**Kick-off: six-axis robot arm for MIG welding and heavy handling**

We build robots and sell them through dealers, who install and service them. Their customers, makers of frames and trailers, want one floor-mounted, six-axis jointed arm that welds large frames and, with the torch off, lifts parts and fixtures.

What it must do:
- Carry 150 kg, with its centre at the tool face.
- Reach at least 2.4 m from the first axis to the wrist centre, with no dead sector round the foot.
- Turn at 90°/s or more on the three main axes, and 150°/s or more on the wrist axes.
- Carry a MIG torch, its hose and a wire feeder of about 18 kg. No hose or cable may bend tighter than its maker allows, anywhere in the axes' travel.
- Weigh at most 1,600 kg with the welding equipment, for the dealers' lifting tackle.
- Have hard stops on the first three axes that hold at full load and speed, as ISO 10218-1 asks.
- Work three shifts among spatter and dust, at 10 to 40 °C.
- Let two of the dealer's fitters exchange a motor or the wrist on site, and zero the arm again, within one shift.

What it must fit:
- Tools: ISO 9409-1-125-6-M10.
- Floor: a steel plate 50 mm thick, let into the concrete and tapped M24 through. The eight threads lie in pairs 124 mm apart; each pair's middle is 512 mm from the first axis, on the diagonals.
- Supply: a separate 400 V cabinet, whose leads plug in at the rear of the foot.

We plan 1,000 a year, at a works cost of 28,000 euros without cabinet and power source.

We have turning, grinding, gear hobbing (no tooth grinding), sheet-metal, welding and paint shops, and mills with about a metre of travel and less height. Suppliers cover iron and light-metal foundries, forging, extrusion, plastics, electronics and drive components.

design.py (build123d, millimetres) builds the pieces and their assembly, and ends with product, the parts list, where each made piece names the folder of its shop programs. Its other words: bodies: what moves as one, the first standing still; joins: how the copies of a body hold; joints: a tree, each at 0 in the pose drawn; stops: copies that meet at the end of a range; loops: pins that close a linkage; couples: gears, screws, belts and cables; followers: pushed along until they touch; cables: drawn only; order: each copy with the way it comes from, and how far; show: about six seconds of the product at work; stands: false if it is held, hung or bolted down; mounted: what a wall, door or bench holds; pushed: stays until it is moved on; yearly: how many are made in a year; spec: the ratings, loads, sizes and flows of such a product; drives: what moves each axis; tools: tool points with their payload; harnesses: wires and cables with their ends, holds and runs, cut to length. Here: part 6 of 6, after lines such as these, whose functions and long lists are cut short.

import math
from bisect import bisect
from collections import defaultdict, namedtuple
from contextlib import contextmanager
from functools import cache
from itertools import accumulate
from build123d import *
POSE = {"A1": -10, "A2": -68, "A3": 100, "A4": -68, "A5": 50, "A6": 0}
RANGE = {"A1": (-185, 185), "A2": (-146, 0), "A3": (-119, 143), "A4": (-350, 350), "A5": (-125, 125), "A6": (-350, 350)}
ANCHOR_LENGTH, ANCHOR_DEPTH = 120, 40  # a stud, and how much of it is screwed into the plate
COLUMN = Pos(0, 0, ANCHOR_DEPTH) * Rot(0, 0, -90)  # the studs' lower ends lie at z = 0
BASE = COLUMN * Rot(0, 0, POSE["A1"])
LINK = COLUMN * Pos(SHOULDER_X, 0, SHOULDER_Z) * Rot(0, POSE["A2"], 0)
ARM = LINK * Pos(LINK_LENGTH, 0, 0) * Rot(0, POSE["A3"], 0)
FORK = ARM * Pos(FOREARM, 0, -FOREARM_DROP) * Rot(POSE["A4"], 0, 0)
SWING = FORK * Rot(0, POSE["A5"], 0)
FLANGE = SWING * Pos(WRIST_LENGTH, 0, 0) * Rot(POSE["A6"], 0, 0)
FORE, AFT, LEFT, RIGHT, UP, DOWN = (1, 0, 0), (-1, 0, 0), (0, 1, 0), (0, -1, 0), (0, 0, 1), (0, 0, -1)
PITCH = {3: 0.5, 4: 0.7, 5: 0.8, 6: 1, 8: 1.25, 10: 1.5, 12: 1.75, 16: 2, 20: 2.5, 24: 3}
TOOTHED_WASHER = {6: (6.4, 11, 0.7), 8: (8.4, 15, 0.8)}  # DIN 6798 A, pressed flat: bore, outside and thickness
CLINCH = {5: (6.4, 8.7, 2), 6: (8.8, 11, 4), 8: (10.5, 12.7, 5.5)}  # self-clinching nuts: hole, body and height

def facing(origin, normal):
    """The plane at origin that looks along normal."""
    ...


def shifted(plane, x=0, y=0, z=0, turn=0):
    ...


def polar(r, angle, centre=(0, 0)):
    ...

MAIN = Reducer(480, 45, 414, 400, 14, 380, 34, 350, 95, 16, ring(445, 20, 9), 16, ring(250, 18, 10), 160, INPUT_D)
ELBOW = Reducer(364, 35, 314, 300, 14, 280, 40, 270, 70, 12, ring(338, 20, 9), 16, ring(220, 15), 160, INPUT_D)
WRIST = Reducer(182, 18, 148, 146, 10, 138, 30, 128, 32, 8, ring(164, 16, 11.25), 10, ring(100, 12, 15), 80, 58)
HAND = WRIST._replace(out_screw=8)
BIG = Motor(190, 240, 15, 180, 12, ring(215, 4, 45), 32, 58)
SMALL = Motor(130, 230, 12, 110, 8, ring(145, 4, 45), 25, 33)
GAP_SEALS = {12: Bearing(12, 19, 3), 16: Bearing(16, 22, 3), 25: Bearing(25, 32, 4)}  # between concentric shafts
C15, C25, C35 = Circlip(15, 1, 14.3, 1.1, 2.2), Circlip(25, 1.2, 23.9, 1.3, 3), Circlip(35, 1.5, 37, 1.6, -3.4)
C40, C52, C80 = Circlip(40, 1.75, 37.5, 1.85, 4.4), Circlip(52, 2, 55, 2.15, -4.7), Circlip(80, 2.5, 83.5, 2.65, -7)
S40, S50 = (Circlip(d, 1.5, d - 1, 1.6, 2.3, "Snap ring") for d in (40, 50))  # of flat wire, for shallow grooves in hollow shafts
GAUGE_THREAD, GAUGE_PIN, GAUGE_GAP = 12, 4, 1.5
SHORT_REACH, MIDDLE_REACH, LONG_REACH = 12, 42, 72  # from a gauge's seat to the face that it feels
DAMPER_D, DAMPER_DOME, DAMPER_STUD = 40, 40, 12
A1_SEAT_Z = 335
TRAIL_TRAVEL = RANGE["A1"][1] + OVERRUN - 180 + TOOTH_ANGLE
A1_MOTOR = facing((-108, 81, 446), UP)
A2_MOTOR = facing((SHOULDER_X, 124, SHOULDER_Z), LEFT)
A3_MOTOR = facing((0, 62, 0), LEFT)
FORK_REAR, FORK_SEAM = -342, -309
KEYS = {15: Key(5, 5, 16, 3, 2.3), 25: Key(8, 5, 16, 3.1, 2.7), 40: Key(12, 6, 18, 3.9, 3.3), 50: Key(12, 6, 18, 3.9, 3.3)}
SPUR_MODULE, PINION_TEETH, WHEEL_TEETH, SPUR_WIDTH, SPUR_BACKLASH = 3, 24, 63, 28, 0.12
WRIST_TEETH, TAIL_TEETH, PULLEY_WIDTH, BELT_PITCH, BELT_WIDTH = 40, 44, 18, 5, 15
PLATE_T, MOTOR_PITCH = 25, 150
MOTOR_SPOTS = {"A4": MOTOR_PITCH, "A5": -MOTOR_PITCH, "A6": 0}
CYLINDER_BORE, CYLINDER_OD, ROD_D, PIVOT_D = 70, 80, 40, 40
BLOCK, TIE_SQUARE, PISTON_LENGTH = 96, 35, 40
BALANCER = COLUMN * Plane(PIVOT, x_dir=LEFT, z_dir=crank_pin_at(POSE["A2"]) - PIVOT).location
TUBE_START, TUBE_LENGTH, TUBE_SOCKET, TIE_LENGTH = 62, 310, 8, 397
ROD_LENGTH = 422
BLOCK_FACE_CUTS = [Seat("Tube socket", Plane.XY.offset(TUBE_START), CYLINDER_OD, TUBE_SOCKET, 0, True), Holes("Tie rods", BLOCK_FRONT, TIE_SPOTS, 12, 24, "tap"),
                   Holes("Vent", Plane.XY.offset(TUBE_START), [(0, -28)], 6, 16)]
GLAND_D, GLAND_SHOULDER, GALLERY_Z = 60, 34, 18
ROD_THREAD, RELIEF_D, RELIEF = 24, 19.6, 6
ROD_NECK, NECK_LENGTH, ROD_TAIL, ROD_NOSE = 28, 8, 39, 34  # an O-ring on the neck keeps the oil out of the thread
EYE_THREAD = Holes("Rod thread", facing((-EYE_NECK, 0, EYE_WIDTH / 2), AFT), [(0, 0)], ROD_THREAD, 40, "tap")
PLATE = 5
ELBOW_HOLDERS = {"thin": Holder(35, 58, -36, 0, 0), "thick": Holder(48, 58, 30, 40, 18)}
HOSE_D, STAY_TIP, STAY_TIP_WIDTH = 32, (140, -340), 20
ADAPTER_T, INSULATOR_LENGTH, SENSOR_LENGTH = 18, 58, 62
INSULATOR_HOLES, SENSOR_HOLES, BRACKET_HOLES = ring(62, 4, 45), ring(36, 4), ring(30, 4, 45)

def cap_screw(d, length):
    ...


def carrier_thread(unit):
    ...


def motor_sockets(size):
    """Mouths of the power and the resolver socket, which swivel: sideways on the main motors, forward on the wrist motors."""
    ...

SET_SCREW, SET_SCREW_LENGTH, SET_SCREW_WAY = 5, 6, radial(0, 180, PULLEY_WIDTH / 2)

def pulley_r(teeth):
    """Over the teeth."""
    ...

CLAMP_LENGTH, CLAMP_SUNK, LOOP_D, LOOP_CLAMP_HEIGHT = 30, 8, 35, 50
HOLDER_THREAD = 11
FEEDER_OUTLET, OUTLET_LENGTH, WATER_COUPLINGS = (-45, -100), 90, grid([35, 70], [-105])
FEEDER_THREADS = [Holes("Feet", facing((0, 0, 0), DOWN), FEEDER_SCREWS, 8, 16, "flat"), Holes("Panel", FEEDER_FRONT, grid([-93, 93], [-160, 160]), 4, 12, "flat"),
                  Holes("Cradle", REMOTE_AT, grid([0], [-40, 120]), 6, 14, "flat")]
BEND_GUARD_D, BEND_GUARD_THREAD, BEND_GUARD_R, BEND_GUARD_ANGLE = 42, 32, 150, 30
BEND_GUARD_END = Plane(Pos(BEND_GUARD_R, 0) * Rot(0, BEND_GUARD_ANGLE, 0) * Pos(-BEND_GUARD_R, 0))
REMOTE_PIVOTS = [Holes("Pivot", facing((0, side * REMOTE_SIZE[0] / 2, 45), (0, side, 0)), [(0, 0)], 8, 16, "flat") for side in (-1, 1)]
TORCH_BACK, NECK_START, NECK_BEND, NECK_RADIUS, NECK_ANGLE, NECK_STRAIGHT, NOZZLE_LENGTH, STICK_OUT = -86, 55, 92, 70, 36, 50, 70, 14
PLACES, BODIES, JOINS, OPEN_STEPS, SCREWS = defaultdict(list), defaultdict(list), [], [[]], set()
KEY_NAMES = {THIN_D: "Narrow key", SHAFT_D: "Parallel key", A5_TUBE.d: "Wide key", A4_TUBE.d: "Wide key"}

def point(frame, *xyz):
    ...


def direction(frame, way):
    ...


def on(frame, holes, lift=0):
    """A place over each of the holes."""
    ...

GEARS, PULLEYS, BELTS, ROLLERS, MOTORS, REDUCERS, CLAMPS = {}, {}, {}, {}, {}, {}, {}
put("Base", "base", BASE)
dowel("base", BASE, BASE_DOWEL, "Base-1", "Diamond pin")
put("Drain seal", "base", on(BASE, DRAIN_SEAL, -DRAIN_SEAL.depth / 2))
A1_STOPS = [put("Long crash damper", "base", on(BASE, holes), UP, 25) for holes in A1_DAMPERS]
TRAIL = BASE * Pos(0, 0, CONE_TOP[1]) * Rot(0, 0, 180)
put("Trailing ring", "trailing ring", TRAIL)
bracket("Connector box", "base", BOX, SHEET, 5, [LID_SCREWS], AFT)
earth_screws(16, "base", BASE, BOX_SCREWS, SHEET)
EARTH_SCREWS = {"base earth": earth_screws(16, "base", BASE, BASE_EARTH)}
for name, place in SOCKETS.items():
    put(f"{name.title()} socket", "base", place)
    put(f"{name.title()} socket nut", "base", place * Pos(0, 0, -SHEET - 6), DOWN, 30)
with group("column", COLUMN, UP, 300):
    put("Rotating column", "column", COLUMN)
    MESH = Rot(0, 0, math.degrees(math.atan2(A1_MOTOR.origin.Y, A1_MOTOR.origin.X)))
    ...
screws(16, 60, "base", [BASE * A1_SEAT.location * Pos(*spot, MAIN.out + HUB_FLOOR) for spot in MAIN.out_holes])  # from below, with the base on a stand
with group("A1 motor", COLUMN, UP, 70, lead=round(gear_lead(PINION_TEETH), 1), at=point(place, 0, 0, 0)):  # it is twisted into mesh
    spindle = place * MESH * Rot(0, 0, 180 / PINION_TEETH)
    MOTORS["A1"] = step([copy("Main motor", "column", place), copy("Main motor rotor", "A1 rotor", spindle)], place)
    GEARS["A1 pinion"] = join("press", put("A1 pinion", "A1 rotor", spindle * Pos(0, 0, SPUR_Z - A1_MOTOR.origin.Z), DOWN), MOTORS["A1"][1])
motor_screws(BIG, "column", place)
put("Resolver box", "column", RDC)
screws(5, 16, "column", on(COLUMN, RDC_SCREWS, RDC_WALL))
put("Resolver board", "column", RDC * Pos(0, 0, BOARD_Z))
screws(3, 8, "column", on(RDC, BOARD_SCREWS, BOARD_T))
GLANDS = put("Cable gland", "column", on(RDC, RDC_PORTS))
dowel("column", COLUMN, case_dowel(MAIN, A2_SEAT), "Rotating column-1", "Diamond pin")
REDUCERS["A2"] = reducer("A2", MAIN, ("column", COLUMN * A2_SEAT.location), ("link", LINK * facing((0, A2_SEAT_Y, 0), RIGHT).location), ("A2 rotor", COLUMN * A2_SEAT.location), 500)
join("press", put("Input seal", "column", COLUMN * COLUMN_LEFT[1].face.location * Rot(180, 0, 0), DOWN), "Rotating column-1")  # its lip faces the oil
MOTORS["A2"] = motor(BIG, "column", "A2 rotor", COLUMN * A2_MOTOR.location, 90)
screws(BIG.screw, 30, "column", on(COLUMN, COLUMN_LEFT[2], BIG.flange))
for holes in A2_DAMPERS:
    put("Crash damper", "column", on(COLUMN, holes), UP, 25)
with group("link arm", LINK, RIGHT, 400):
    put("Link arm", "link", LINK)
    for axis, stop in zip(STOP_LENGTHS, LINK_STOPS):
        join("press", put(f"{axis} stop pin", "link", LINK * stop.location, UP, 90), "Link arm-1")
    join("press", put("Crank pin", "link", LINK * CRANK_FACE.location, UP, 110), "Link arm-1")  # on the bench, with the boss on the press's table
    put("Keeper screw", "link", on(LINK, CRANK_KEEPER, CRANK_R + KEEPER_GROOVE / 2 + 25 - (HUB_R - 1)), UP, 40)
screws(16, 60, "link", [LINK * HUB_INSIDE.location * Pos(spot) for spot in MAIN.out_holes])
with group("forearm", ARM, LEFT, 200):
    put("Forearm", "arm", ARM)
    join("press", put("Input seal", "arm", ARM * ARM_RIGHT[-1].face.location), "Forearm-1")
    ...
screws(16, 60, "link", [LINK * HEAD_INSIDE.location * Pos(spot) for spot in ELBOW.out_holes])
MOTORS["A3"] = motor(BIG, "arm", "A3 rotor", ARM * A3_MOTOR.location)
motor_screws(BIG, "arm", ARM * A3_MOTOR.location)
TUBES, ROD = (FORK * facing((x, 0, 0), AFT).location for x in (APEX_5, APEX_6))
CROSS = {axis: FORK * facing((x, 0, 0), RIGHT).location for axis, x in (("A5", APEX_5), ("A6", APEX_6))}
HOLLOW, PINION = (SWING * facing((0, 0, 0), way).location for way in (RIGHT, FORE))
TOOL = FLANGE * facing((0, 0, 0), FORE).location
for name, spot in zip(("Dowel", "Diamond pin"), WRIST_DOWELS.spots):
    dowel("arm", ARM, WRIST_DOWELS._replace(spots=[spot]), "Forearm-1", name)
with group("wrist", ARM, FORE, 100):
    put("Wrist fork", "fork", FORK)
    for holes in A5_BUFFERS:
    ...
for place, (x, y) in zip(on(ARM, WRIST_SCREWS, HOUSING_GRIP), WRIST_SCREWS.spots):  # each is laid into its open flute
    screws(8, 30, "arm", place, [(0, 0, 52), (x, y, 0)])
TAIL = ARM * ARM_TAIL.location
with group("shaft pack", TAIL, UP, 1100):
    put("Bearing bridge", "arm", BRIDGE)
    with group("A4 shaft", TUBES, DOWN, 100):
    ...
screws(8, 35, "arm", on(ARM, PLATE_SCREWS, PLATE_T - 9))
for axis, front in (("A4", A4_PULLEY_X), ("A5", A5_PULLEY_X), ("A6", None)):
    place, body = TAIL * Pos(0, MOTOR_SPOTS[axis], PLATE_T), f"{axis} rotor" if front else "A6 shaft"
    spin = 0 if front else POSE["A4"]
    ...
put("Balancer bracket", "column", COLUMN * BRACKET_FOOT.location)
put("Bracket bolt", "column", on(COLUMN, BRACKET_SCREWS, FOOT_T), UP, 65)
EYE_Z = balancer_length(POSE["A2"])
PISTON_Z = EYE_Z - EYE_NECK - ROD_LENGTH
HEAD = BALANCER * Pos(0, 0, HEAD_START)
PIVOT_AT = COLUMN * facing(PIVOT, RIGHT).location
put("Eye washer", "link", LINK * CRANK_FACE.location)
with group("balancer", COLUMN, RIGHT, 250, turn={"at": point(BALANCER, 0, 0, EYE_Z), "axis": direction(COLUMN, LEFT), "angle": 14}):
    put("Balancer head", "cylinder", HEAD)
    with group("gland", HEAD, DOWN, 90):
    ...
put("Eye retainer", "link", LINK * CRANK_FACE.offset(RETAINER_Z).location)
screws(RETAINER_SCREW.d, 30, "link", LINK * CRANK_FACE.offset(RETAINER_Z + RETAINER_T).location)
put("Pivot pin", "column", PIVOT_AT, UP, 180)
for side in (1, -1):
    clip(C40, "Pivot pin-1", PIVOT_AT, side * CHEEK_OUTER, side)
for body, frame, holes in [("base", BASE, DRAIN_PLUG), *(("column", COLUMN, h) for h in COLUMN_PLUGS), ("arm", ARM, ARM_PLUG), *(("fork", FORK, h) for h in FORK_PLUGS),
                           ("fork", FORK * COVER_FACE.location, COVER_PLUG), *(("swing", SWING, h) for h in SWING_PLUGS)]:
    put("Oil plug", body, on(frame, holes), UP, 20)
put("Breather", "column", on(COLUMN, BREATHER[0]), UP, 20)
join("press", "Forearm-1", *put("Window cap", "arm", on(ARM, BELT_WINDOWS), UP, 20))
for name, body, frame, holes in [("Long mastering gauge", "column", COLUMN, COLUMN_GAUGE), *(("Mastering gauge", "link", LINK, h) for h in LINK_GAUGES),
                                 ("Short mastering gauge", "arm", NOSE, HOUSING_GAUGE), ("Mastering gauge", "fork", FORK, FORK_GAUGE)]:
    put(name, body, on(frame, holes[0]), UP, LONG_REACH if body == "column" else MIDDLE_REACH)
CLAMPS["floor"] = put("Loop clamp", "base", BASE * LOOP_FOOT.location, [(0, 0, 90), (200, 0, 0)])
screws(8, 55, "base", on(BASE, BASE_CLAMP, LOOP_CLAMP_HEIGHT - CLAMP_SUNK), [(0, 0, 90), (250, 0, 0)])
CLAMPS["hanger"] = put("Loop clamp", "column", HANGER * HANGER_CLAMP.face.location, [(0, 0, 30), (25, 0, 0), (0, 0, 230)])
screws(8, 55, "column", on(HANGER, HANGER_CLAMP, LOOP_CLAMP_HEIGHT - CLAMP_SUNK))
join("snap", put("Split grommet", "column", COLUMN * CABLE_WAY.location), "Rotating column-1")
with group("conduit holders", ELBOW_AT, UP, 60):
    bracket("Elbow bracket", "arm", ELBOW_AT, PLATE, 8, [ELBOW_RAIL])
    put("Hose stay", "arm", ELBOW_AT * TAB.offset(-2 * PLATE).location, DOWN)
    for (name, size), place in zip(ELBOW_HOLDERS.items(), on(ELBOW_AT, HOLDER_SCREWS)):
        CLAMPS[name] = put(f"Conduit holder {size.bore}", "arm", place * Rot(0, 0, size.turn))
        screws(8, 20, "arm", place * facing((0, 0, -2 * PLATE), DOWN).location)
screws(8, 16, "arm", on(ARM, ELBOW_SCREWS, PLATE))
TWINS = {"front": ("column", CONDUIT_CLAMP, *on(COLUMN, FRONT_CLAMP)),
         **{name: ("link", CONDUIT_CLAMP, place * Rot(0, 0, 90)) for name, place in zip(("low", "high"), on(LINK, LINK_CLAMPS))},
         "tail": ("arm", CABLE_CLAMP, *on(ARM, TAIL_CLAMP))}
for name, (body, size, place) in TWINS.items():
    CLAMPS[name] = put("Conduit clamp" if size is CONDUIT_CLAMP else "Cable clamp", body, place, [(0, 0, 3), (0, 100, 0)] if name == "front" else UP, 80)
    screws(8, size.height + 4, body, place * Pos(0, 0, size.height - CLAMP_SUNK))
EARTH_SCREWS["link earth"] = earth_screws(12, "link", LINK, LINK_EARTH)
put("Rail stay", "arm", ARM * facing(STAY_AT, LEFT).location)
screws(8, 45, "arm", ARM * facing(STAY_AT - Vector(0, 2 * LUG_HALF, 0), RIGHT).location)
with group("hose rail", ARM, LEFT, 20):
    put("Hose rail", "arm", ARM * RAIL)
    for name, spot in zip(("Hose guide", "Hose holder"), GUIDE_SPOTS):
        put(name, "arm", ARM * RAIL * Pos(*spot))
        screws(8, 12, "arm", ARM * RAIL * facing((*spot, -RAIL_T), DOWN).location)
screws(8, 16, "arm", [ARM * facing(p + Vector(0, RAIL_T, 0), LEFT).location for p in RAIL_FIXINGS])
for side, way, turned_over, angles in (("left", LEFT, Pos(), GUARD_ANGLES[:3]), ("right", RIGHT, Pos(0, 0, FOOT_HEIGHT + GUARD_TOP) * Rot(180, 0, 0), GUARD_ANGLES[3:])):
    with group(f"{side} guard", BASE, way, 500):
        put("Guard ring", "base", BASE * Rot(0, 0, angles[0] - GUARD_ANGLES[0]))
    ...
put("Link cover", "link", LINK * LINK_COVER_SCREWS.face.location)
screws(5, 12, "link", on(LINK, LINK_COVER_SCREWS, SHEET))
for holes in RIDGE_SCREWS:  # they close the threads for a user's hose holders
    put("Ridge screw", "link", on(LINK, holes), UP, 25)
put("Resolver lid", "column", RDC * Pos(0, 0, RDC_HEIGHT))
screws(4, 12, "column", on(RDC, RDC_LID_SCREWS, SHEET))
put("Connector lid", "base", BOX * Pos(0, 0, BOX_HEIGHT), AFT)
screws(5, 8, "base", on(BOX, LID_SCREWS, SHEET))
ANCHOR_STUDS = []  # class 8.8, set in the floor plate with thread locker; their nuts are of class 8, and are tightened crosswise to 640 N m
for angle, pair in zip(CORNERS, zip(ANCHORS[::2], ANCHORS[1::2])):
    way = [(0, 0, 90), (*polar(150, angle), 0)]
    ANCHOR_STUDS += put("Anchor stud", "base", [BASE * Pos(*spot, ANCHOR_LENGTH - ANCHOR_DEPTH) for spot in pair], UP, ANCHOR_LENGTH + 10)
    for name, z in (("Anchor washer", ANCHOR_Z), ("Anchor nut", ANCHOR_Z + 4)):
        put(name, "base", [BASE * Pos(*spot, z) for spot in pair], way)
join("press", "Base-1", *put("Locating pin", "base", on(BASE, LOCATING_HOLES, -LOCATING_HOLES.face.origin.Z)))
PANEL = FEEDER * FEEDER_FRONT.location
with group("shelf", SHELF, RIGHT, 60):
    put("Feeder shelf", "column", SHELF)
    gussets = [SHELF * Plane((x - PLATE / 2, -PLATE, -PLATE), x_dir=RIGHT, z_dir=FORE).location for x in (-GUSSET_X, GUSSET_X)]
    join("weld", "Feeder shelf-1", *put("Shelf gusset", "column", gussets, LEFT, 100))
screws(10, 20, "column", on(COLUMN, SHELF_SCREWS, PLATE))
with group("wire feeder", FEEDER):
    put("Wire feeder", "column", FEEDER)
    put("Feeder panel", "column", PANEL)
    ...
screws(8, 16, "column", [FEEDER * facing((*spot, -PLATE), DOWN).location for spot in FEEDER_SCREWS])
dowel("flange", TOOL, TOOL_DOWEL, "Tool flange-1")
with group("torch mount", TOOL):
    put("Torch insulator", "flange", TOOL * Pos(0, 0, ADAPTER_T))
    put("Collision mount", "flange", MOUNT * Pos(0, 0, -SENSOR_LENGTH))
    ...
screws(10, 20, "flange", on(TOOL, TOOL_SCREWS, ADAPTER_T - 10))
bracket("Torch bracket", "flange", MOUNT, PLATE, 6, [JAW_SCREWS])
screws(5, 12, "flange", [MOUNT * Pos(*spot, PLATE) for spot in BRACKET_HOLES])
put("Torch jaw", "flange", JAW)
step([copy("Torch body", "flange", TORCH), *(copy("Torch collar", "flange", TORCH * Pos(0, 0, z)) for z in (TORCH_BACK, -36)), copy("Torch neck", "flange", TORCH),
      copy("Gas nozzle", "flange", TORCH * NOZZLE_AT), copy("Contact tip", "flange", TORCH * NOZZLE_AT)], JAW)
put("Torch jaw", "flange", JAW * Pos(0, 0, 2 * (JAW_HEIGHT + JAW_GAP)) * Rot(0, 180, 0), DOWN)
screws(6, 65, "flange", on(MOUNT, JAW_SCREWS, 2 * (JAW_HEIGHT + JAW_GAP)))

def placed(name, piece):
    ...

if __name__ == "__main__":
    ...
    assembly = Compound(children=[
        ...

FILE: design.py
        *placed("Screw M8x30", cap_screw(8, 30)),  # Screw M8x30
        *placed("Screw M8x35", cap_screw(8, 35)),  # Screw M8x35
        *placed("Screw M8x40", cap_screw(8, 40)),  # Screw M8x40
        *placed("Screw M8x45", cap_screw(8, 45)),  # Screw M8x45
        *placed("Screw M8x50", cap_screw(8, 50)),  # Screw M8x50
        *placed("Screw M8x55", cap_screw(8, 55)),  # Screw M8x55
        *placed("Screw M8x70", cap_screw(8, 70)),  # Screw M8x70
        *placed("Screw M10x20", cap_screw(10, 20)),  # Screw M10x20
        *placed("Screw M10x40", cap_screw(10, 40)),  # Screw M10x40
        *placed("Screw M10x55", cap_screw(10, 55)),  # Screw M10x55
        *placed("Screw M12x30", cap_screw(12, 30)),  # Screw M12x30
        *placed("Screw M12x35", cap_screw(12, 35)),  # Screw M12x35
        *placed("Screw M12x60", cap_screw(12, 60)),  # Screw M12x60
        *placed("Screw M16x60", cap_screw(16, 60)),  # Screw M16x60
        *placed("Screw M16x70", cap_screw(16, 70)),  # Screw M16x70
        *placed("Screw M16x90", cap_screw(16, 90)),  # Screw M16x90
    ])


# ---------------------------------------------------------------- the product
ORANGE, BLACK = "#d9602c paint", "#17191d paint"


def made(name, material, finish, **more):
    return {name: {"folder": name.lower().replace(" ", "_"), "material": material, "finish": finish, **more}}


def bought(name, what, material, finish, grams, **more):
    return {name: {"bought": what, "material": material, "finish": finish, "grams": grams, **more}}


def thread(d, start, end, male=False, pitch=None):
    return {"male": male, "d": d, "pitch": pitch or PITCH[d], "from": list(start), "to": list(end)}


def tapped(d, spots, z, depth):
    return [thread(d, (*spot, z), (*spot, z - depth)) for spot in spots]


def planned(*all_holes):
    return [thread(h.d, point(place, 0, 0, 0), point(place, 0, 0, -h.depth)) for h in all_holes for place in on(Pos(), h)]


def stud(d, start, end, pitch=None):
    return [thread(d, (0, 0, start), (0, 0, end), True, pitch)]


def reducer_pieces(axis, unit, rated, finish, grams):
    what = f"cycloidal reducer {unit.od} for {axis}, {RATIO[axis]} to 1, {rated} N m, with main bearings and output seal"
    return {**bought(f"{axis} reducer case", what, "steel", finish, grams[0]), **bought(f"{axis} reducer input", what, "steel", "bright steel", grams[2]),
            **bought(f"{axis} reducer carrier", what, "steel", "blackened steel", grams[1], threads=tapped(unit.out_screw, unit.out_holes, unit.out, carrier_thread(unit)))}


def bearing_pieces(name, what, grams=None):
    if grams is None:
        return {f"{name} {part} ring": {"bought": what} for part in ("outer", "inner")}
    return {**bought(f"{name} outer ring", what, "bearing steel 100Cr6", "bright steel", round(0.7 * grams)),
            **bought(f"{name} inner ring", what, "bearing steel 100Cr6", "bright steel", round(0.3 * grams))}


RATIO = {"A1": 71, "A2": 231, "A3": 219, "A4": 119, "A5": 119, "A6": 89}
WRIST_RATED, WRIST_PEAK = 550, 1375  # N m: what a cycloidal reducer of the wrist's size bears for good, and in starting and stopping
BIG_NAME = "AC servo motor 190, 400 V 4.9 kW, 27 N m, 16 A, 4500 rpm, with 24 V brake of 45 N m, resolver and temperature sensor"
SMALL_NAME = "AC servo motor 130, 400 V 2.3 kW, 11 N m, 8 A, 6000 rpm, hollow shaft, slotted flange, with 24 V brake, resolver and temperature sensor"
TENSIONER_NAME = "eccentric belt tensioner, ball-bearing roller 40 x 18, throw 6"
TORCH_NAME = "MIG robot torch 350 A, neck 36 degrees"
# The iron is GJS-500-7, and the 42CrMo4 is bought quenched and tempered. The foundry ages the A356 to T6, which no step lists
IRON, CAST_ALLOY, C45, TOUGH, S235, ALLOY = "ductile iron", "aluminium A356", "steel C45", "alloy steel 42CrMo4", "mild steel S235", "aluminium 6061-T6"
PIECES = {
    **made("Base", IRON, ORANGE), **made("Rotating column", IRON, ORANGE), **made("Link arm", IRON, ORANGE),
    **made("Forearm", CAST_ALLOY, ORANGE), **made("Wrist fork", CAST_ALLOY, ORANGE), **made("Wrist cover", CAST_ALLOY, ORANGE), **made("Swing housing", CAST_ALLOY, ORANGE),
    **made("Wrist housing", CAST_ALLOY, ORANGE), **made("Motor plate", ALLOY, ORANGE), **made("A5 cap", ALLOY, ORANGE), **made("Tool flange", TOUGH, "blackened steel"),
    **{name: entry for shaft in ("A1 pinion", "A1 centre gear", "Cross shaft", "Hollow shaft", "A6 pinion shaft", "A5 input shaft", "A4 input sleeve", "A4 splined end", "A4 pulley end",
                                 "A5 socket end", "A5 pulley end", "A6 socket end", "A6 splined end", "A4 motor stub", "A5 motor stub", "A6 coupling", "Pivot pin")
       for name, entry in made(shaft, TOUGH, "bright steel").items()},
    **{name: entry for axis in ("A4", "A5", "A6") for name, entry in made(f"{axis} drive tube", "structural steel S355", "bright steel").items()},
    **made("A6 input shaft", "case-hardening steel 16MnCr5", "bright steel"), **made("A5 gear shaft", "case-hardening steel 16MnCr5", "bright steel"),
    **{name: entry for part in ("Long cartridge", "Short cartridge", "Trunnion", "Bearing spacer", "Pulley spacer", "Long spacer", "Tensioner post")
       for name, entry in made(part, C45, "bright steel").items()},
    **made("Bearing bridge", ALLOY, "aluminium"), **made("Clamp ring", C45, "blackened steel"), **made("Eye retainer", C45, "blackened steel"),
    **made("Trailing ring", IRON, "blackened steel"), **made("A1 stop dog", C45, "blackened steel"), **made("Shelf gusset", "structural steel S355", "#2a2f38 paint"),
    **made("A2 stop pin", TOUGH, "blackened steel"), **made("A3 stop pin", TOUGH, "blackened steel"),
    **made("Balancer bracket", IRON, ORANGE), **made("Balancer foot", C45, BLACK, threads=planned(BLOCK_FACE_CUTS[1])), **made("Balancer head", IRON, BLACK), **made("Cylinder tube", "structural steel S355", BLACK),
    **made("Rod gland", "phosphor bronze", "bronze"),
    **made("Piston", IRON, "bright steel", threads=[thread(ROD_THREAD, (0, 0, PISTON_LENGTH - NECK_LENGTH - 1), (0, 0, 0))]),
    **made("Piston rod", TOUGH, "chrome", threads=stud(ROD_THREAD, -NECK_LENGTH - RELIEF, -ROD_TAIL) + stud(ROD_THREAD, ROD_LENGTH + RELIEF, ROD_LENGTH + ROD_NOSE)),
    **made("Rod eye", IRON, ORANGE, threads=planned(EYE_THREAD)), **made("Crank pin", TOUGH, "blackened steel"),
    **made("Cable guard", "steel DC01", BLACK), **made("Guard ring", "aluminium 6063-T6", "anodised aluminium"), **made("Connector box", "steel DC01", BLACK),
    **made("Connector lid", "steel DC01", BLACK), **made("Link cover", "aluminium 5052-H32", "#565c68 paint"), **made("Feeder shelf", "structural steel S355", "#2a2f38 paint"),
    **made("Loop hanger", S235, BLACK), **made("Elbow bracket", S235, BLACK), **made("Hose stay", S235, BLACK),
    **made("Hose rail", "aluminium 5052-H32", "anodised aluminium"), **made("Rail stay", ALLOY, "anodised aluminium"),
    **made("Resolver box", CAST_ALLOY, BLACK), **made("Resolver lid", "aluminium 5052-H32", BLACK), **made("Resolver board", "FR4", "green"),
    **made("Torch adapter", ALLOY, "anodised aluminium"), **made("Torch insulator", "phenolic laminate", "black plastic"),
    **made("Torch bracket", S235, "zinc steel"), **made("Torch jaw", ALLOY, "anodised aluminium"),

    **reducer_pieces("A1", MAIN, 7000, "blackened steel", (58000, 76000, 1200)), **reducer_pieces("A2", MAIN, 7000, "#1d2a38 paint", (58000, 76000, 1100)),
    **reducer_pieces("A3", ELBOW, 4900, "bright steel", (21000, 36000, 2600)),
    **{name: entry for axis, unit in (("A4", WRIST), ("A5", WRIST), ("A6", HAND)) for name, entry in reducer_pieces(axis, unit, WRIST_RATED, ORANGE, (2600, 4600, 600)).items()},
    **bought("Main motor", BIG_NAME, "aluminium", "#2b2d33 paint", 17000), **bought("Main motor rotor", BIG_NAME, "steel", "bright steel", 7000),
    **bought("Wrist motor", SMALL_NAME, "aluminium", "#2b2d33 paint", 9000), **bought("Wrist motor rotor", SMALL_NAME, "steel", "bright steel", 3000),
    **bearing_pieces("Bearing 6205", "BEARING 6205"), **bearing_pieces("Bearing 6202", "BEARING 6202"),  # both are the sealed 2RS kind
    **bearing_pieces("Bearing 6008", "ball bearing 6008-2RS C3, 40 x 68 x 15", 190), **bearing_pieces("Bearing 61818", "ball bearing 61818-2RS C3, 90 x 115 x 13", 280),
    **bearing_pieces("Bearing 3202", "double-row angular-contact ball bearing 3202-2RS, 15 x 35 x 15.9", 66),
    **bearing_pieces("Bearing 6010", "ball bearing 6010-2RS C3, 50 x 80 x 16", 260),
    **{name: entry for gear, hand in (("Mitre gear", "right"), ("Left mitre gear", "left")) for name, entry in
       bought(gear, f"spiral mitre gear, module 3, 20 teeth, {hand} hand, case-hardened, ground teeth, bore 25, keyway", "steel", "bright steel", 170).items()},
    **{name: entry for kind, bore, teeth in (("Pulley", 15, WRIST_TEETH), ("Pulley", 25, WRIST_TEETH), ("Plain pulley", 25, WRIST_TEETH),
                                             ("Motor pulley", 25, TAIL_TEETH), ("Pulley", 40, TAIL_TEETH), ("Pulley", 50, TAIL_TEETH)) for name, entry in
       bought(f"{kind} {bore}", f"toothed pulley, 5 mm pitch, {teeth} teeth, 18 wide, bore {bore}, keyway", "steel", "bright steel", round(0.43 * (pulley_r(teeth) ** 2 - bore ** 2 / 4)),
              threads=[thread(SET_SCREW, *(point(SET_SCREW_WAY.location, 0, 0, r) for r in (round(pulley_r(teeth)) - 2, bore / 2)))]).items()},
    **bought("Tensioner hub", TENSIONER_NAME, "steel", "bright steel", 105), **bought("Tensioner roller", TENSIONER_NAME, "steel", "bright steel", 75),
    **{name: entry for band, length in (("Motor belt", 520), ("A5 wrist belt", 695), ("A6 wrist belt", 535)) for name, entry in
       bought(band, f"timing belt round-tooth 5 mm, 15 wide, carbon cords, endless, {length} long", "rubber", "black rubber", length // 20, flexible=True).items()},
    **{name: entry for d, k in KEYS.items() for name, entry in
       bought(KEY_NAMES[d], f"parallel key DIN6885 A {k.width} x {k.height} x {k.length}, steel C45", C45, "bright steel", round(k.width * k.height * k.length / 140, 1)).items()},
    **{name: entry for c in (S40, S50) for name, entry in
       bought(f"Snap ring {c.d}", f"flat-wire external snap ring (circlip) for a {c.d} shaft, {c.t} thick, groove {c.groove}", "spring steel", "blackened spring steel",
              round(c.d / 11.5, 1), flexible=True).items()},
    **{name: entry for c in (C15, C25, C35, C40, C52, C80) for name, entry in
       bought(f"Circlip {c.d}", f"{'shaft circlip DIN 471' if c.band > 0 else 'bore circlip DIN 472'} {c.d} x {c.t}", "spring steel", "blackened spring steel",
              round(c.d * c.t * abs(c.band) / 50, 1), flexible=True).items()},
    **{name: entry for d in (MAIN.pilot, ELBOW.pilot, WRIST.pilot, CYLINDER_OD, GLAND_D, ROD_NECK) for name, entry in
       bought(f"O ring {d}", f"O-ring {d - 4} x 2, NBR", "rubber NBR", "black rubber", round(d / 80, 1)).items()},
    **bought("Input seal", "rotary shaft seal 50 x 72 x 8, type A, fkm", "rubber FKM", "black rubber", 38),
    **bought("Cartridge seal", "rotary shaft seal 30 x 52 x 7, type A, fkm", "rubber FKM", "black rubber", 20),
    **bought("Nose seal", "rotary shaft seal 20 x 28 x 4, type G, fkm", "rubber FKM", "black rubber", 3),
    **bought("Rod seal", "hydraulic rod seal 40 x 50 x 7, u-cup, 400 bar", "rubber NBR", "blue", 5),
    **bought("Piston seal", "hydraulic piston seal 60 x 70 x 7, u-cup, 400 bar", "rubber NBR", "blue", 7),
    **{name: entry for d, s in GAP_SEALS.items() for name, entry in
       bought(f"Gap seal {d}", f"rotary shaft seal {d} x {s.od} x {s.width}, type G, fkm", "rubber FKM", "black rubber", round(d / 10, 1)).items()},
    **bought("Rod wiper", "hydraulic rod wiper 40 x 48 x 4", "rubber NBR", "black rubber", 2), **bought("Drain seal", "O-ring 14 x 2, NBR", "rubber NBR", "black rubber", 0.2),
    **bought("Tube bearing", "drawn-cup needle roller bearing 25 x 32 x 20, sealed and greased for life", "bearing steel 100Cr6", "bright steel", 32),
    **bought("Rod bearing", "drawn-cup needle roller bearing 12 x 18 x 16, sealed and greased for life", "bearing steel 100Cr6", "bright steel", 13),
    **bearing_pieces("Eye bearing", "double-row cylindrical roller bearing NNF 5010, sealed and greased, 50 x 80 x 40", 760),
    **bought("Eye washer", "support washer DIN 988 50 x 62 x 3", "spring steel", "bright steel", 25),
    **{name: entry for d in TOOTHED_WASHER for name, entry in
       bought(f"Toothed washer M{d}", f"serrated lock washer DIN 6798 A, M{d}", "spring steel", "zinc steel", round(d * d / 80, 1)).items()},
    **bought("Cartridge shim", "laminated shim ring 65 x 78 x 0.5, peels by 0.05", "stainless steel 304", "stainless steel", 6),
    **bought("Pivot bush", "wrapped composite bush 40 x 44 x 40", "bronze", "bronze", 78),
    **bought("Keeper screw", "dog-point set screw ISO 4028 M10x25", "steel", "blackened steel", 11, threads=stud(10, 0, -20)),
    **bought("Accumulator", "nitrogen bladder accumulator 0.95 l, 330 bar, M24x1.5 with captive seal ring", "steel", BLACK, 4500, threads=stud(24, 0, -12, 1.5)),
    **bought("Pressure gauge", "pressure gauge 50, 0 to 250 bar, M12x1.5 taper at the back", "stainless steel 304", "stainless steel", 110, threads=stud(12, 0, -8, 1.5)),
    **bought("Filling valve", "hydraulic test coupling with check valve and cap, 400 bar, M16x1.5 taper", "steel", "zinc steel", 70, threads=stud(16, 0, -10, 1.5)),
    "Tie rod": {"bought": f"ROD M12x{TIE_LENGTH}"}, "Tie rod nut": {"bought": "ISO4032 M12"}, "Dowel": {"bought": "ISO2338 10x20"}, "Cover dowel": {"bought": "ISO2338 5x16"},
    "Bracket bolt": {"bought": "ISO4017 M16x55", "finish": "blackened steel"}, "Set screw": {"bought": f"ISO4026 M{SET_SCREW}x{SET_SCREW_LENGTH}"},
    **{name: entry for d, (_, _, height) in CLINCH.items() for name, entry in
       bought(f"Clinch nut M{d}", f"self-clinching nut M{d}, hardened", "steel", "zinc steel", round(d * height / 12, 1), threads=tapped(d, [(0, 0)], height, height + 1.4)).items()},
    "Washer M6": {"bought": "ISO7089 M6"}, "Anchor washer": {"bought": "ISO7089 M24"}, "Anchor nut": {"bought": "ISO4032 M24"},
    "Anchor stud": {"bought": f"ROD M24x{ANCHOR_LENGTH} 8.8"}, "Locating pin": {"bought": "ISO2338 20x50"}, "Ridge screw": {"bought": "ISO4762 M8x10", "finish": "zinc steel"},
    **bought("Diamond pin", "diamond locating pin 10 x 20, head 9.9, hardened and ground", "steel", "bright steel", 10),
    **bought("Cover diamond pin", "diamond locating pin 5 x 16, head 4.93, hardened and ground", "steel", "bright steel", 2),
    **bought("Oil plug", "taper screw plug DIN906 M16x1.5, steel, hexagon socket 8", "steel", "zinc steel", 13, threads=stud(16, 0, -10, 1.5)),
    **{name: entry for gauge, reach in (("Short mastering gauge", SHORT_REACH), ("Mastering gauge", MIDDLE_REACH), ("Long mastering gauge", LONG_REACH)) for name, entry in
       bought(gauge, f"mastering gauge cartridge M12 with sealed pin and cap, reach {reach}", "steel", "blackened steel", 50 + reach // 10, threads=stud(GAUGE_THREAD, 0, -8)).items()},
    **bought("Breather", "gearbox breather M12 with filter cap", "steel", "blackened steel", 60, threads=stud(12, 0, -10)),
    **bought("Window cap", "ribbed sealing cap for a 32 hole", "LDPE", "black plastic", 4),
    **bought("Buffer", "one-shot crash damper 40 x 60, 50 kN over 35, 1.75 kJ, stud M12", "steel", "blackened steel", 270, threads=stud(DAMPER_STUD, 0, -18)),
    **bought("Long crash damper", "one-shot crash damper 40 x 125, 80 kN over 80, 6.4 kJ, stud M12", "steel", "blackened steel", 540, threads=stud(DAMPER_STUD, 0, -18)),
    **bought("Crash damper", "one-shot crash damper 40 x 110, 80 kN over 65, 5.2 kJ, stud M12", "steel", "blackened steel", 480, threads=stud(DAMPER_STUD, 0, -18)),
    **bought("A5 buffer", "polyurethane stop buffer 76 x 24 x 11 on a steel back", "polyurethane", "black rubber", 50),
    **bought("Conduit clamp", "twin conduit clamp 35 and 48, two shells", "PA6-GF30", "black plastic", 130),
    **{name: entry for size in ELBOW_HOLDERS.values() for name, entry in
       bought(f"Conduit holder {size.bore}", f"conduit clamp {size.bore}, two shells, on a knuckle foot M8", "PA6-GF30", "black plastic", 75, threads=tapped(8, [(0, 0)], 0, -HOLDER_THREAD)).items()},
    **bought("Cable clamp", "twin cable clamp 22 and 14, two shells", "PA6-GF30", "black plastic", 60),
    **bought("Split grommet", "split cable grommet 35 for a 70 hole", "rubber NBR", "black rubber", 85),
    **bought("Loop clamp", "cable clamp 35, two shells", "PA6-GF30", "black plastic", 100),
    **bought("Hose guide", "hose guide ring 90 on a foot M8", "PA6", "black plastic", 190, threads=tapped(8, [(0, 0)], 0, -11)),
    **bought("Hose holder", "hose holder sleeve 102 on a foot M8", "PA6", "black plastic", 320, threads=tapped(8, [(0, 0)], 0, -11)),
    **bought("Cable gland", "EMC cable gland M16x1.5 for 4.5 to 7 mm, with screen contact", "brass", "nickel", 25, threads=stud(16, 0, -8, 1.5)),
    **bought("Motor socket", "circular panel socket M50, 36 poles and two leading earth contacts, 630 V 25 A", "zinc", "nickel", 260, threads=stud(50, 0, -22, 1.5)),
    **bought("Motor socket nut", "lock nut M50x1.5", "brass", "nickel", 50, threads=[thread(50, (0, 0, 0), (0, 0, 6), pitch=1.5)]),
    **bought("Data socket", "circular panel socket M23, 12 poles, thread M25x1.5", "zinc", "nickel", 60, threads=stud(25, 0, -22, 1.5)),
    **bought("Data socket nut", "lock nut M25x1.5", "brass", "nickel", 14, threads=[thread(25, (0, 0, 0), (0, 0, 6), pitch=1.5)]),
    **bought("Wire feeder", "MIG wire feeder, four rolls, 300 spool", "steel", "#d8141e paint", 15000, threads=planned(*FEEDER_THREADS)),
    **bought("Feeder panel", "wire feeder's front panel with torch connector", "steel", "#2c4a73 paint", 800,
             threads=[thread(BEND_GUARD_THREAD, (*FEEDER_OUTLET, OUTLET_LENGTH), (*FEEDER_OUTLET, OUTLET_LENGTH - 14), pitch=1.5)]),
    **bought("Bend guard", "bend guard for a torch hose, M32x1.5", "PA6", "black plastic", 60, threads=stud(BEND_GUARD_THREAD, 0, -12, 1.5)),
    **bought("Remote cradle", "cradle for a welding remote control", "ABS", "#3a2a30 plastic", 500),
    **bought("Remote control", "welding remote control", "ABS", "#9a9ca2 plastic", 1400, threads=planned(*REMOTE_PIVOTS)),
    **bought("Clamping lever", "adjustable clamping lever 65 with stud M8x25", "zinc", BLACK, 70, threads=stud(8, 0, -25)),
    **bought("Collision mount", "spring-loaded torch safety mount 78", "aluminium", "anodised aluminium", 700,
             threads=tapped(6, SENSOR_HOLES, 0, -13) + tapped(5, BRACKET_HOLES, SENSOR_LENGTH, 10)),
    **bought("Torch body", TORCH_NAME, "brass", "#22283c plastic", 750), **bought("Torch collar", TORCH_NAME, "brass", "nickel", 35),
    **bought("Torch neck", TORCH_NAME, "copper", "nickel", 240), **bought("Gas nozzle", TORCH_NAME, "copper", "nickel", 80), **bought("Contact tip", TORCH_NAME, "copper", "copper", 45),

    **{f"Screw M{d}x{length}": {"bought": f"ISO4762 M{d}x{length}", "finish": "blackened steel"} for d, length in sorted(SCREWS)},
}


def hinge(name, parent, child, frame, axis=UP, **more):
    return {"name": name, "type": "hinge", "on": parent, "moves": child, "at": point(frame, 0, 0, 0), "axis": direction(frame, axis), **more}


def axis_joint(name, parent, child, frame, axis):
    return hinge(name, parent, child, frame, axis, range=[limit - POSE[name] for limit in RANGE[name]])


def spindle(name, parent, frame):
    return hinge(name, parent, name, frame)


def through_reducer(follows, axis, sign, output):
    case, carrier, shaft = REDUCERS[axis]
    return {"follows": follows, "drive": axis, "ratio": sign * RATIO[axis], "between": [shaft, case if output == "case" else carrier], "unit": True}


def through_mitres(follows, drive, *gears):
    return {"follows": follows, "drive": drive, "ratio": -1, "between": [GEARS[g] for g in gears]}


def through_belt(follows, drive, band, *wheels):
    return {"follows": follows, "drive": drive, "between": [PULLEYS[w] for w in wheels], "belt": BELTS[band]}


def drive(axis, rated, peak, speed, **more):
    return {"joint": axis, "by": MOTORS[axis], "rated": rated, "peak": peak, "speed": speed, "brake": True, **more}


# ---------------------------------------------------------------- wiring
DATA_NETS = ["+24V", "GND", "TX+", "TX-", "RX+", "RX-"]
PAIR_COLOURS = ["white", "brown", "green", "yellow", "grey", "pink", "blue", "red"]
AXES, ARM_AXES, WRIST_AXES = range(1, 7), range(3, 7), range(4, 7)


def resolver_nets(axis):
    return [f"EXC{axis}+", f"EXC{axis}-", f"SIN{axis}", "MID", f"COS{axis}", "MID", f"TEMP{axis}", "GND"]


def place_of(name):
    piece, number = name.rsplit("-", 1)
    return PLACES[piece][int(number) - 1]


def plug(name, mouth, kind, **more):
    frame = place_of(name) * mouth.location
    return {"on": name, "by": kind, "at": point(frame, 0, 0, 0), "out": direction(frame, UP), **more}


def motor_plug(axis, socket, kind):
    return plug(MOTORS[f"A{axis}"][0], motor_sockets(SMALL if axis in WRIST_AXES else BIG)[socket], kind, keyed=f"marked A{axis}, and cut to length")


def earth_ring(name, d, out):
    place = place_of(EARTH_SCREWS[name])
    return {"on": EARTH_SCREWS[name], "by": f"ring M{d}", "at": point(place, 0, 0, 0), "out": direction(place, out), "row": direction(place, UP)}


def hold(name, xyz, along):
    return {"by": name, "at": point(place_of(name), *xyz), "along": direction(place_of(name), along)}


def twin_holds(**sides):
    return {name: hold(CLAMPS[name], (side * TWINS[name][1].pitch / 2, 0, TWINS[name][1].height / 2), LEFT) for name, side in sides.items()}


def elbow_hold(name):
    return hold(CLAMPS[name], (0, 0, ELBOW_HOLDERS[name].height), (0, *polar(1, ELBOW_HOLDERS[name].tilt)))


def led(frame, *spots):
    return [point(frame, *spot) for spot in spots]


def motor_cable(axis):
    """In the order of the M23 5+PE power insert, whose position 3 is the leading contact on the shell."""
    section, amps, brake = (1.5, 8, 1) if axis in WRIST_AXES else (4, 16, 2)
    cores = [("U", "black", amps), ("V", "brown", amps), ("PE", "green-yellow", 0), ("BRAKE+", "red", brake), ("BRAKE-", "blue", brake), ("W", "grey", amps)]
    return {"kind": f"6x{section} ETFE screened robot cable", "from": "motor socket", "to": f"motor {axis}",
            "cores": [[f"A{axis} {net}", str(6 * axis - 6 + pin), str(pin), colour, load] for pin, (net, colour, load) in enumerate(cores, 1)]}


def signal_cable(kind, start, end, nets, amps):
    return {"kind": f"{kind} twisted-pair screened robot cable", "from": start, "to": end,
            "cores": [[net, str(pin), str(pin), colour, amps] for pin, (net, colour) in enumerate(zip(nets, PAIR_COLOURS), 1)]}


def resolver_harness(name, axes, runs, **holds):
    return {"name": name, "after": "@hose rail",
            "ends": {**{f"board {a}": {"board": "Resolver board-1", "ref": f"J{a}", "fitted_in_place": True, "keyed": "each comes through its own gland"} for a in axes},
                     **{f"resolver {a}": motor_plug(a, 1, "M23 12") for a in axes}},
            "holds": {**{f"gland {a}": hold(GLANDS[a - 1], (0, 0, 9), UP) for a in axes}, **holds},
            "runs": [*([f"board {a}", 69, f"gland {a}"] for a in axes), *runs],
            "cables": [signal_cable("8x0.14", f"board {a}", f"resolver {a}", resolver_nets(a), 0.05) for a in axes]}


def conduit(bore, *via):
    return {"via": list(via), "cover": f"conduit {bore}"}


def trough(*spots):
    return led(BASE, *((*polar(r, angle), z) for r, angle, z in spots))


A1_LOOP = trough((385, 92, 90), *((400, angle, 52) for angle in range(58, -31, -22)), (385, -50, 85), (352, -58, 145), (322, -50, 210), *((310, angle, 240) for angle in range(-30, 41, 23)))
MOTOR_SET = {  # the cores end in the two sockets' crimp contacts, not in a moulding
    "name": "Motor and data cables", "after": "@hose rail",
    "ends": {"motor socket": plug("Motor socket-1", facing((0, 0, -22), DOWN), "mould"), "data socket": plug("Data socket-1", facing((0, 0, -22), DOWN), "mould"),
             "board": {"board": "Resolver board-1", "ref": "J7", "fitted_in_place": True}, **{f"motor {a}": motor_plug(a, 0, "M23 6") for a in AXES},
             "base earth": earth_ring("base earth", 8, LEFT), "link earth": earth_ring("link earth", 6, AFT)},
    "holds": {"floor": hold(CLAMPS["floor"], (0, 0, LOOP_CLAMP_HEIGHT / 2), LEFT), "hanger": hold(CLAMPS["hanger"], (0, 0, LOOP_CLAMP_HEIGHT / 2), LEFT),
              "grommet": hold("Split grommet-1", (0, 0, -6), UP), "gland": hold(GLANDS[6], (0, 0, 9), UP), "elbow": elbow_hold("thick"), **twin_holds(front=1, low=1, high=1, tail=-1)},
    "runs": [{"via": ["motor socket", 725, *trough((480, 183, 176), (375, 172, 160), (355, 150, 125), (374, 128, 102)), "floor"], "cover": "braid"},
             ["data socket", 675, *trough((480, 175, 176), (410, 165, 160), (392, 145, 120), (384, 125, 100)), "floor"],
             ["motor socket", 172, "base earth"], ["low", 145, "link earth"],
             {"via": ["floor", 1840, *A1_LOOP, "hanger"], "cover": "braid"}, {"via": ["hanger", 240, *led(COLUMN, (80, 300, 300)), "grommet"], "cover": "braid"},
             ["grommet", 315, *led(COLUMN, (35, 300, 560)), "motor 1"], ["grommet", 385, *led(COLUMN, (100, 300, 590)), "motor 2"],
             ["grommet", 340, *led(COLUMN, (45, 360, 510), (10, 440, 495), (-45, 430, 468)), "gland", 69, "board"],
             {"via": ["grommet", 690, *led(COLUMN, (130, 345, 530), (270, 335, 480), (410, 250, 375)), "front"], "cover": "braid"},
             conduit(36, "front", 1190, *led(COLUMN, (450, -110, 352), (400, -280, 380), (320, -370, 520), (340, -375, 760)), "low"), conduit(36, "low", 601, "high"),
             conduit(36, "high", 1030, *led(LINK, (1030, -350, 45), (1110, -400, 10), (1090, -420, -100), (1050, -455, -280), (1140, -455, -425), (1190, -365, -450), (1255, -250, -415)), "elbow"),
             ["elbow", 935, *led(ARM, (305, -120, 200), (295, -20, 205), (320, 90, 155), (325, 190, 40), (280, 217, -120), (185, 217, -185)), "motor 3"],
             {"via": ["elbow", 655, *led(ARM, (280, -115, 200), (190, 0, 210), (100, 70, 170), (-20, 100, 165)), "tail"], "cover": "blue braid"},
             ["tail", 260, "motor 4"], ["tail", 315, *led(ARM, (-250, 110, 0)), "motor 6"], ["tail", 450, *led(ARM, (-215, 125, -10), (-255, 110, -150)), "motor 5"]],
    "wires": [["PE", f"motor socket.{contact}", f"{name}.1", "4 mm2 green-yellow flex"] for contact, name in enumerate(EARTH_SCREWS, 37)],
    "cables": [*map(motor_cable, AXES), signal_cable("6x0.25", "data socket", "board", DATA_NETS, 0.4)]}
ARM_RESOLVER_RUNS = [
    *([f"gland {a}", 930 - 27 * a, *led(COLUMN, (-20, 480 - 8 * a, 462), (200, 395, 445), (390, 260, 420)), "front"] for a in ARM_AXES),
    conduit(26, "front", 1020, *led(COLUMN, (470, -110, 420), (460, -290, 440), (410, -365, 570), (415, -365, 770)), "low"), conduit(26, "low", 601, "high"),
    conduit(26, "high", 750, *led(LINK, (1060, -323, -15), (1180, -320, -15), (1270, -340, -80), (1310, -340, -180), (1330, -280, -250)), "elbow"),
    ["elbow", 775, *led(ARM, (265, -80, 185), (200, 40, 155), (165, 130, 110), (190, 250, -20), (160, 267, -140)), "resolver 3"],
    {"via": ["elbow", 615, *led(ARM, (235, -70, 195), (100, 55, 195), (-40, 95, 195)), "tail"], "cover": "blue braid"},
    ["tail", 240, "resolver 4"], ["tail", 305, *led(ARM, (-280, 130, 30)), "resolver 6"], ["tail", 445, *led(ARM, (-250, 150, 10), (-295, 125, -140)), "resolver 5"]]
TORCH_LINES = [*[("silicone welding robot cable 10 mm2", 7.5)] * 6, ("4x0.5 robot cable", 6),
               *((f"PU hose 8x5 for {use}", 8) for use in ("the wire liner", "coolant flow", "coolant return", "gas", "blow-out air"))]
HOSE_STAY = place_of("Hose stay-1")
TORCH_HOSE = {  # it is screwed to the feeder by a central connector and to the torch by a union nut, not moulded on
    "name": "Torch hose",
    "ends": {"feeder": plug("Bend guard-1", BEND_GUARD_END, "mould"), "torch": plug("Torch body-1", facing((0, 0, TORCH_BACK), DOWN), "mould")},
    "holds": {"tie": {"tie": "Hose stay-1", "at": point(HOSE_STAY * Pos(STAY_TIP), (STAY_TIP_WIDTH + HOSE_D) / 2 + 2, 0, PLATE / 2), "along": direction(HOSE_STAY * Rot(0, 0, -6), (0, *polar(1, 17)))}},
    "runs": [{"via": ["feeder", 1920, *led(COLUMN, (420, -520, 650), (600, -480, 570), (820, -460, 555), (990, -435, 655), (1080, -400, 835), (1120, -435, 1175), (1130, -475, 1455)),
                      "tie", 1960, *led(ARM, (560, -310, 5), (650, -145, 55), (745, -30, 85), (800, 65, 50), (990, 160, -80), (1170, 110, -190), (1330, -30, -125),
                                        (1380, -90, -25), (1350, -210, 85), (1280, -275, 90), (1230, -310, 20)), "torch"], "cover": "sleeve"}],
    "cables": [{"kind": kind, "d": d, "from": "feeder", "to": "torch"} for kind, d in TORCH_LINES]}
COOLANT_HOSE = {
    "name": "Coolant hose",
    "ends": {"feeder": plug("Feeder panel-1", shifted(Plane.XY, *WATER_COUPLINGS[0], 32), "fitting"),
             "connector": plug("Feeder panel-1", facing((FEEDER_OUTLET[0], FEEDER_OUTLET[1] + 23, 56), LEFT), "fitting")},
    "runs": [["feeder", 960, *led(PANEL, (70, -110, 170), (130, -30, 265), (135, 100, 245), (70, 190, 140), (-10, 140, 65), (-52, 30, 58)), "connector"]],
    "cables": [{"kind": "blue PU hose 10x7", "d": 10, "from": "feeder", "to": "connector"}]}
COOLANT_RETURN = {
    "name": "Coolant return",
    "ends": {"feeder": plug("Feeder panel-1", shifted(Plane.XY, *WATER_COUPLINGS[1], 32), "fitting"),
             "connector": plug("Feeder panel-1", facing((FEEDER_OUTLET[0], FEEDER_OUTLET[1] - 23, 56), RIGHT), "fitting")},
    "runs": [["feeder", 290, *led(PANEL, (55, -140, 115), (0, -190, 90)), "connector"]],
    "cables": [{"kind": "black PU hose 8x6", "d": 8, "from": "feeder", "to": "connector"}]}
FEEDER_SUPPLY = {  # it is plugged into the feeder, and trails on to the power source on the floor; only the part that turns with the column is drawn
    "name": "Feeder supply",
    "ends": {"feeder": plug("Wire feeder-1", facing((-180, -40, 0), DOWN), "lead"),  # behind the shelf's rear edge
             "power source": {"by": "open", "body": "column", "at": point(COLUMN, 40, -780, 150), "out": direction(COLUMN, (-0.7, 0, 0.7))}},
    "runs": [["feeder", 650, "power source"]],
    "cables": [{"kind": "welding cable 70 mm2 with gas, coolant and control lines", "d": 44, "from": "feeder", "to": "power source"}]}
HARNESSES = [MOTOR_SET, TORCH_HOSE, COOLANT_HOSE, COOLANT_RETURN, FEEDER_SUPPLY,
             resolver_harness("A1 resolver cable", [1], [["gland 1", 540, *led(COLUMN, (-215, 440, 510), (-130, 380, 620), (-10, 270, 651)), "resolver 1"]]),
             resolver_harness("A2 resolver cable", [2], [["gland 2", 595, *led(COLUMN, (-170, 440, 505), (-20, 410, 590), (140, 345, 635)), "resolver 2"]]),
             resolver_harness("Arm resolver cables", ARM_AXES, ARM_RESOLVER_RUNS, elbow=elbow_hold("thin"), **twin_holds(front=-1, low=-1, high=-1, tail=1))]
# Supply and control. The cabinet (400 V three-phase, 32 A) stands apart, and all leads end at the base's two sockets.
#   Motor rail, 400 V from the cabinet's six servo drives: A1 to A3 take 16 A rms and 42 A peak on 4 mm2, A4 to A6 8 A rms and, held down for their reducers, 14 A peak on 1.5 mm2.
#       Each has its own screened cable with earth, from six pins of the motor socket ("Motor and data cables").
#   Earth: contacts 37 and 38 of the motor socket take one wire each, to a ring on bare metal of base and link arm. Column and forearm are earthed through their motors.
#   Brake rail, 24 V 9 A from the drives' brake outputs: 2 A to each spring-applied brake of A1 to A3 and 1 A to each of A4 to A6, on two cores of its motor cable.
#   Logic rail, 24 V 0.4 A through the data socket to the resolver board, fused there at 0.5 A; the board makes 12 V and 3.3 V, and answers over RS-422.
#   Resolver and winding sensor of each motor go to the board's J1 to J6 (the three resolver harnesses). The motors have no fans.
#       The screens end all round in the glands of the resolver box, which is earthed through the column.
#   The stop buttons on pendant and cabinet open two contactors before the drives and cut the brake rail, so all six brakes close.
#   Welding current (350 A), gas, coolant and the feeder's 42 V come from the separate power source ("Feeder supply", "Torch hose").
CABLES = []


def go(seconds, *angles, **more):
    return {"move": dict(zip(POSE, angles)), "seconds": seconds, **more}


SHOW = [go(1.2, -10, 1, -1.5, 3, 8, 3.5, steady=True), go(0.8, -9, 8.5, -14, 5.5, 9, -2, steady=True), go(0.8, -8, 17, -28, 8.5, 11.5, -8, steady=True),
        go(0.4, -8, 13, -35, 13, 17, -18), go(1.5, -70, -57, 15, 55, -20, -45), go(1.5, 0, 0, 0, 0, 0, 0)]

product = {
    "name": "Six-axis welding robot",
    "yearly": 1000,
    "pieces": PIECES,
    "bodies": dict(BODIES),
    "joins": JOINS,
    "joints": [
        axis_joint("A1", "base", "column", COLUMN * Pos(0, 0, A1_SEAT_Z), DOWN), axis_joint("A2", "column", "link", LINK, LEFT),
        axis_joint("A3", "link", "arm", ARM, LEFT), axis_joint("A4", "arm", "fork", FORK * Pos(FORK_REAR, 0, 0), FORE),
        axis_joint("A5", "fork", "swing", SWING, LEFT), axis_joint("A6", "swing", "flange", FLANGE, FORE),
        hinge("balancer pivot", "column", "cylinder", PIVOT_AT),
        hinge("A1 trailing stop", "base", "trailing ring", TRAIL, range=[-TRAIL_TRAVEL, TRAIL_TRAVEL]),
        {"name": "balancer stroke", "type": "slide", "on": "cylinder", "moves": "rod", "at": point(HEAD, 0, 0, 0), "axis": direction(BALANCER, UP),
         "range": [round(TUBE_START + PISTON_LENGTH - PISTON_Z, 2), round(TUBE_START + TUBE_LENGTH - PISTON_Z, 2)]},
        spindle("A1 input", "column", COLUMN * Pos(0, 0, A1_SEAT_Z)), spindle("A1 rotor", "column", COLUMN * A1_MOTOR.location),
        spindle("A2 rotor", "column", COLUMN * A2_MOTOR.location), spindle("A3 rotor", "arm", ARM * A3_MOTOR.location),
        spindle("A4 shaft", "arm", TAIL), spindle("A4 rotor", "arm", TAIL * Pos(0, MOTOR_SPOTS["A4"], PLATE_T)),
        spindle("A5 input", "fork", HOLLOW), spindle("A5 cross shaft", "fork", CROSS["A5"]), spindle("A5 shaft", "fork", TUBES),
        spindle("A5 rotor", "arm", TAIL * Pos(0, MOTOR_SPOTS["A5"], PLATE_T)),
        spindle("A6 input", "swing", PINION), spindle("A6 hollow shaft", "swing", HOLLOW), spindle("A6 cross shaft", "fork", CROSS["A6"]), spindle("A6 shaft", "fork", ROD),
        *(spindle(f"{axis} roller", "fork", place) for axis, place in ROLLERS.items())],
    "stops": [{"joint": "A1 trailing stop", "at": side * TRAIL_TRAVEL, "between": ["Trailing ring-1", damper]} for side, damper in zip((-1, 1), A1_STOPS)],
    "followers": [{"joint": "A1 trailing stop", "between": ["Trailing ring-1", "A1 stop dog-1"], "pushed": True}],
    "loops": [{"between": ["rod", "link"], "at": point(BALANCER, 0, 0, EYE_Z), "axis": direction(COLUMN, LEFT)}],
    "couples": [
        through_reducer("A1 input", "A1", -1, "carrier"),
        {"follows": "A1 rotor", "drive": "A1 input", "ratio": -WHEEL_TEETH / PINION_TEETH, "between": [GEARS["A1 pinion"], GEARS["A1 wheel"]]},
        through_reducer("A2 rotor", "A2", 1, "carrier"), through_reducer("A3 rotor", "A3", -1, "carrier"),
        through_reducer("A4 shaft", "A4", -1, "case"), through_belt("A4 rotor", "A4 shaft", "A4", "A4 motor", "A4 shaft"),
        through_reducer("A5 input", "A5", -1, "case"), through_belt("A5 cross shaft", "A5 input", "A5 wrist", "A5 cross", "A5 input"),
        through_mitres("A5 shaft", "A5 cross shaft", "A5 in", "A5 cross"), through_belt("A5 rotor", "A5 shaft", "A5", "A5 motor", "A5 shaft"),
        through_reducer("A6 input", "A6", -1, "carrier"), through_mitres("A6 hollow shaft", "A6 input", "A6 hollow", "A6 out"),
        through_belt("A6 cross shaft", "A6 hollow shaft", "A6 wrist", "A6 cross", "A6 hollow"), through_mitres("A6 shaft", "A6 cross shaft", "A6 in", "A6 cross")],
    # rated: the motor's standstill torque x the ratio x 0.8, but in the wrist what the reducers bear; the balancer takes most of A2's load
    # The A6 motor turns with A5 as well as with A4
    "drives": [drive("A1", 3950, 10000, 110), drive("A2", 4950, 13000, 110), drive("A3", 4700, 9800, 100),
               drive("A4", WRIST_RATED, WRIST_PEAK, 170), drive("A5", WRIST_RATED, WRIST_PEAK, 170, **{"with": "A4"}), drive("A6", WRIST_RATED, WRIST_PEAK, 238, **{"with": "A4"})],
    "tools": [{"on": "Tool flange-1", "at": point(TOOL, 0, 0, 0), "payload_kg": 150}],
    "cables": CABLES,
    "harnesses": HARNESSES,
    "order": OPEN_STEPS[0],
    "show": SHOW,
    "stands": False,
    "mounted": ["Base-1", *ANCHOR_STUDS],
    "spec": {"grams": 1285000, "volts": 400, "mates": [["Tool flange-1", "PCD 125"]],  # 1245 kg for the arm, and an estimated 40 kg for the welding package
             "loads": [{"on": "Tool flange-1", "newtons": 1470}, {"in": "Cylinder tube-1", "bar": 148}]},
}
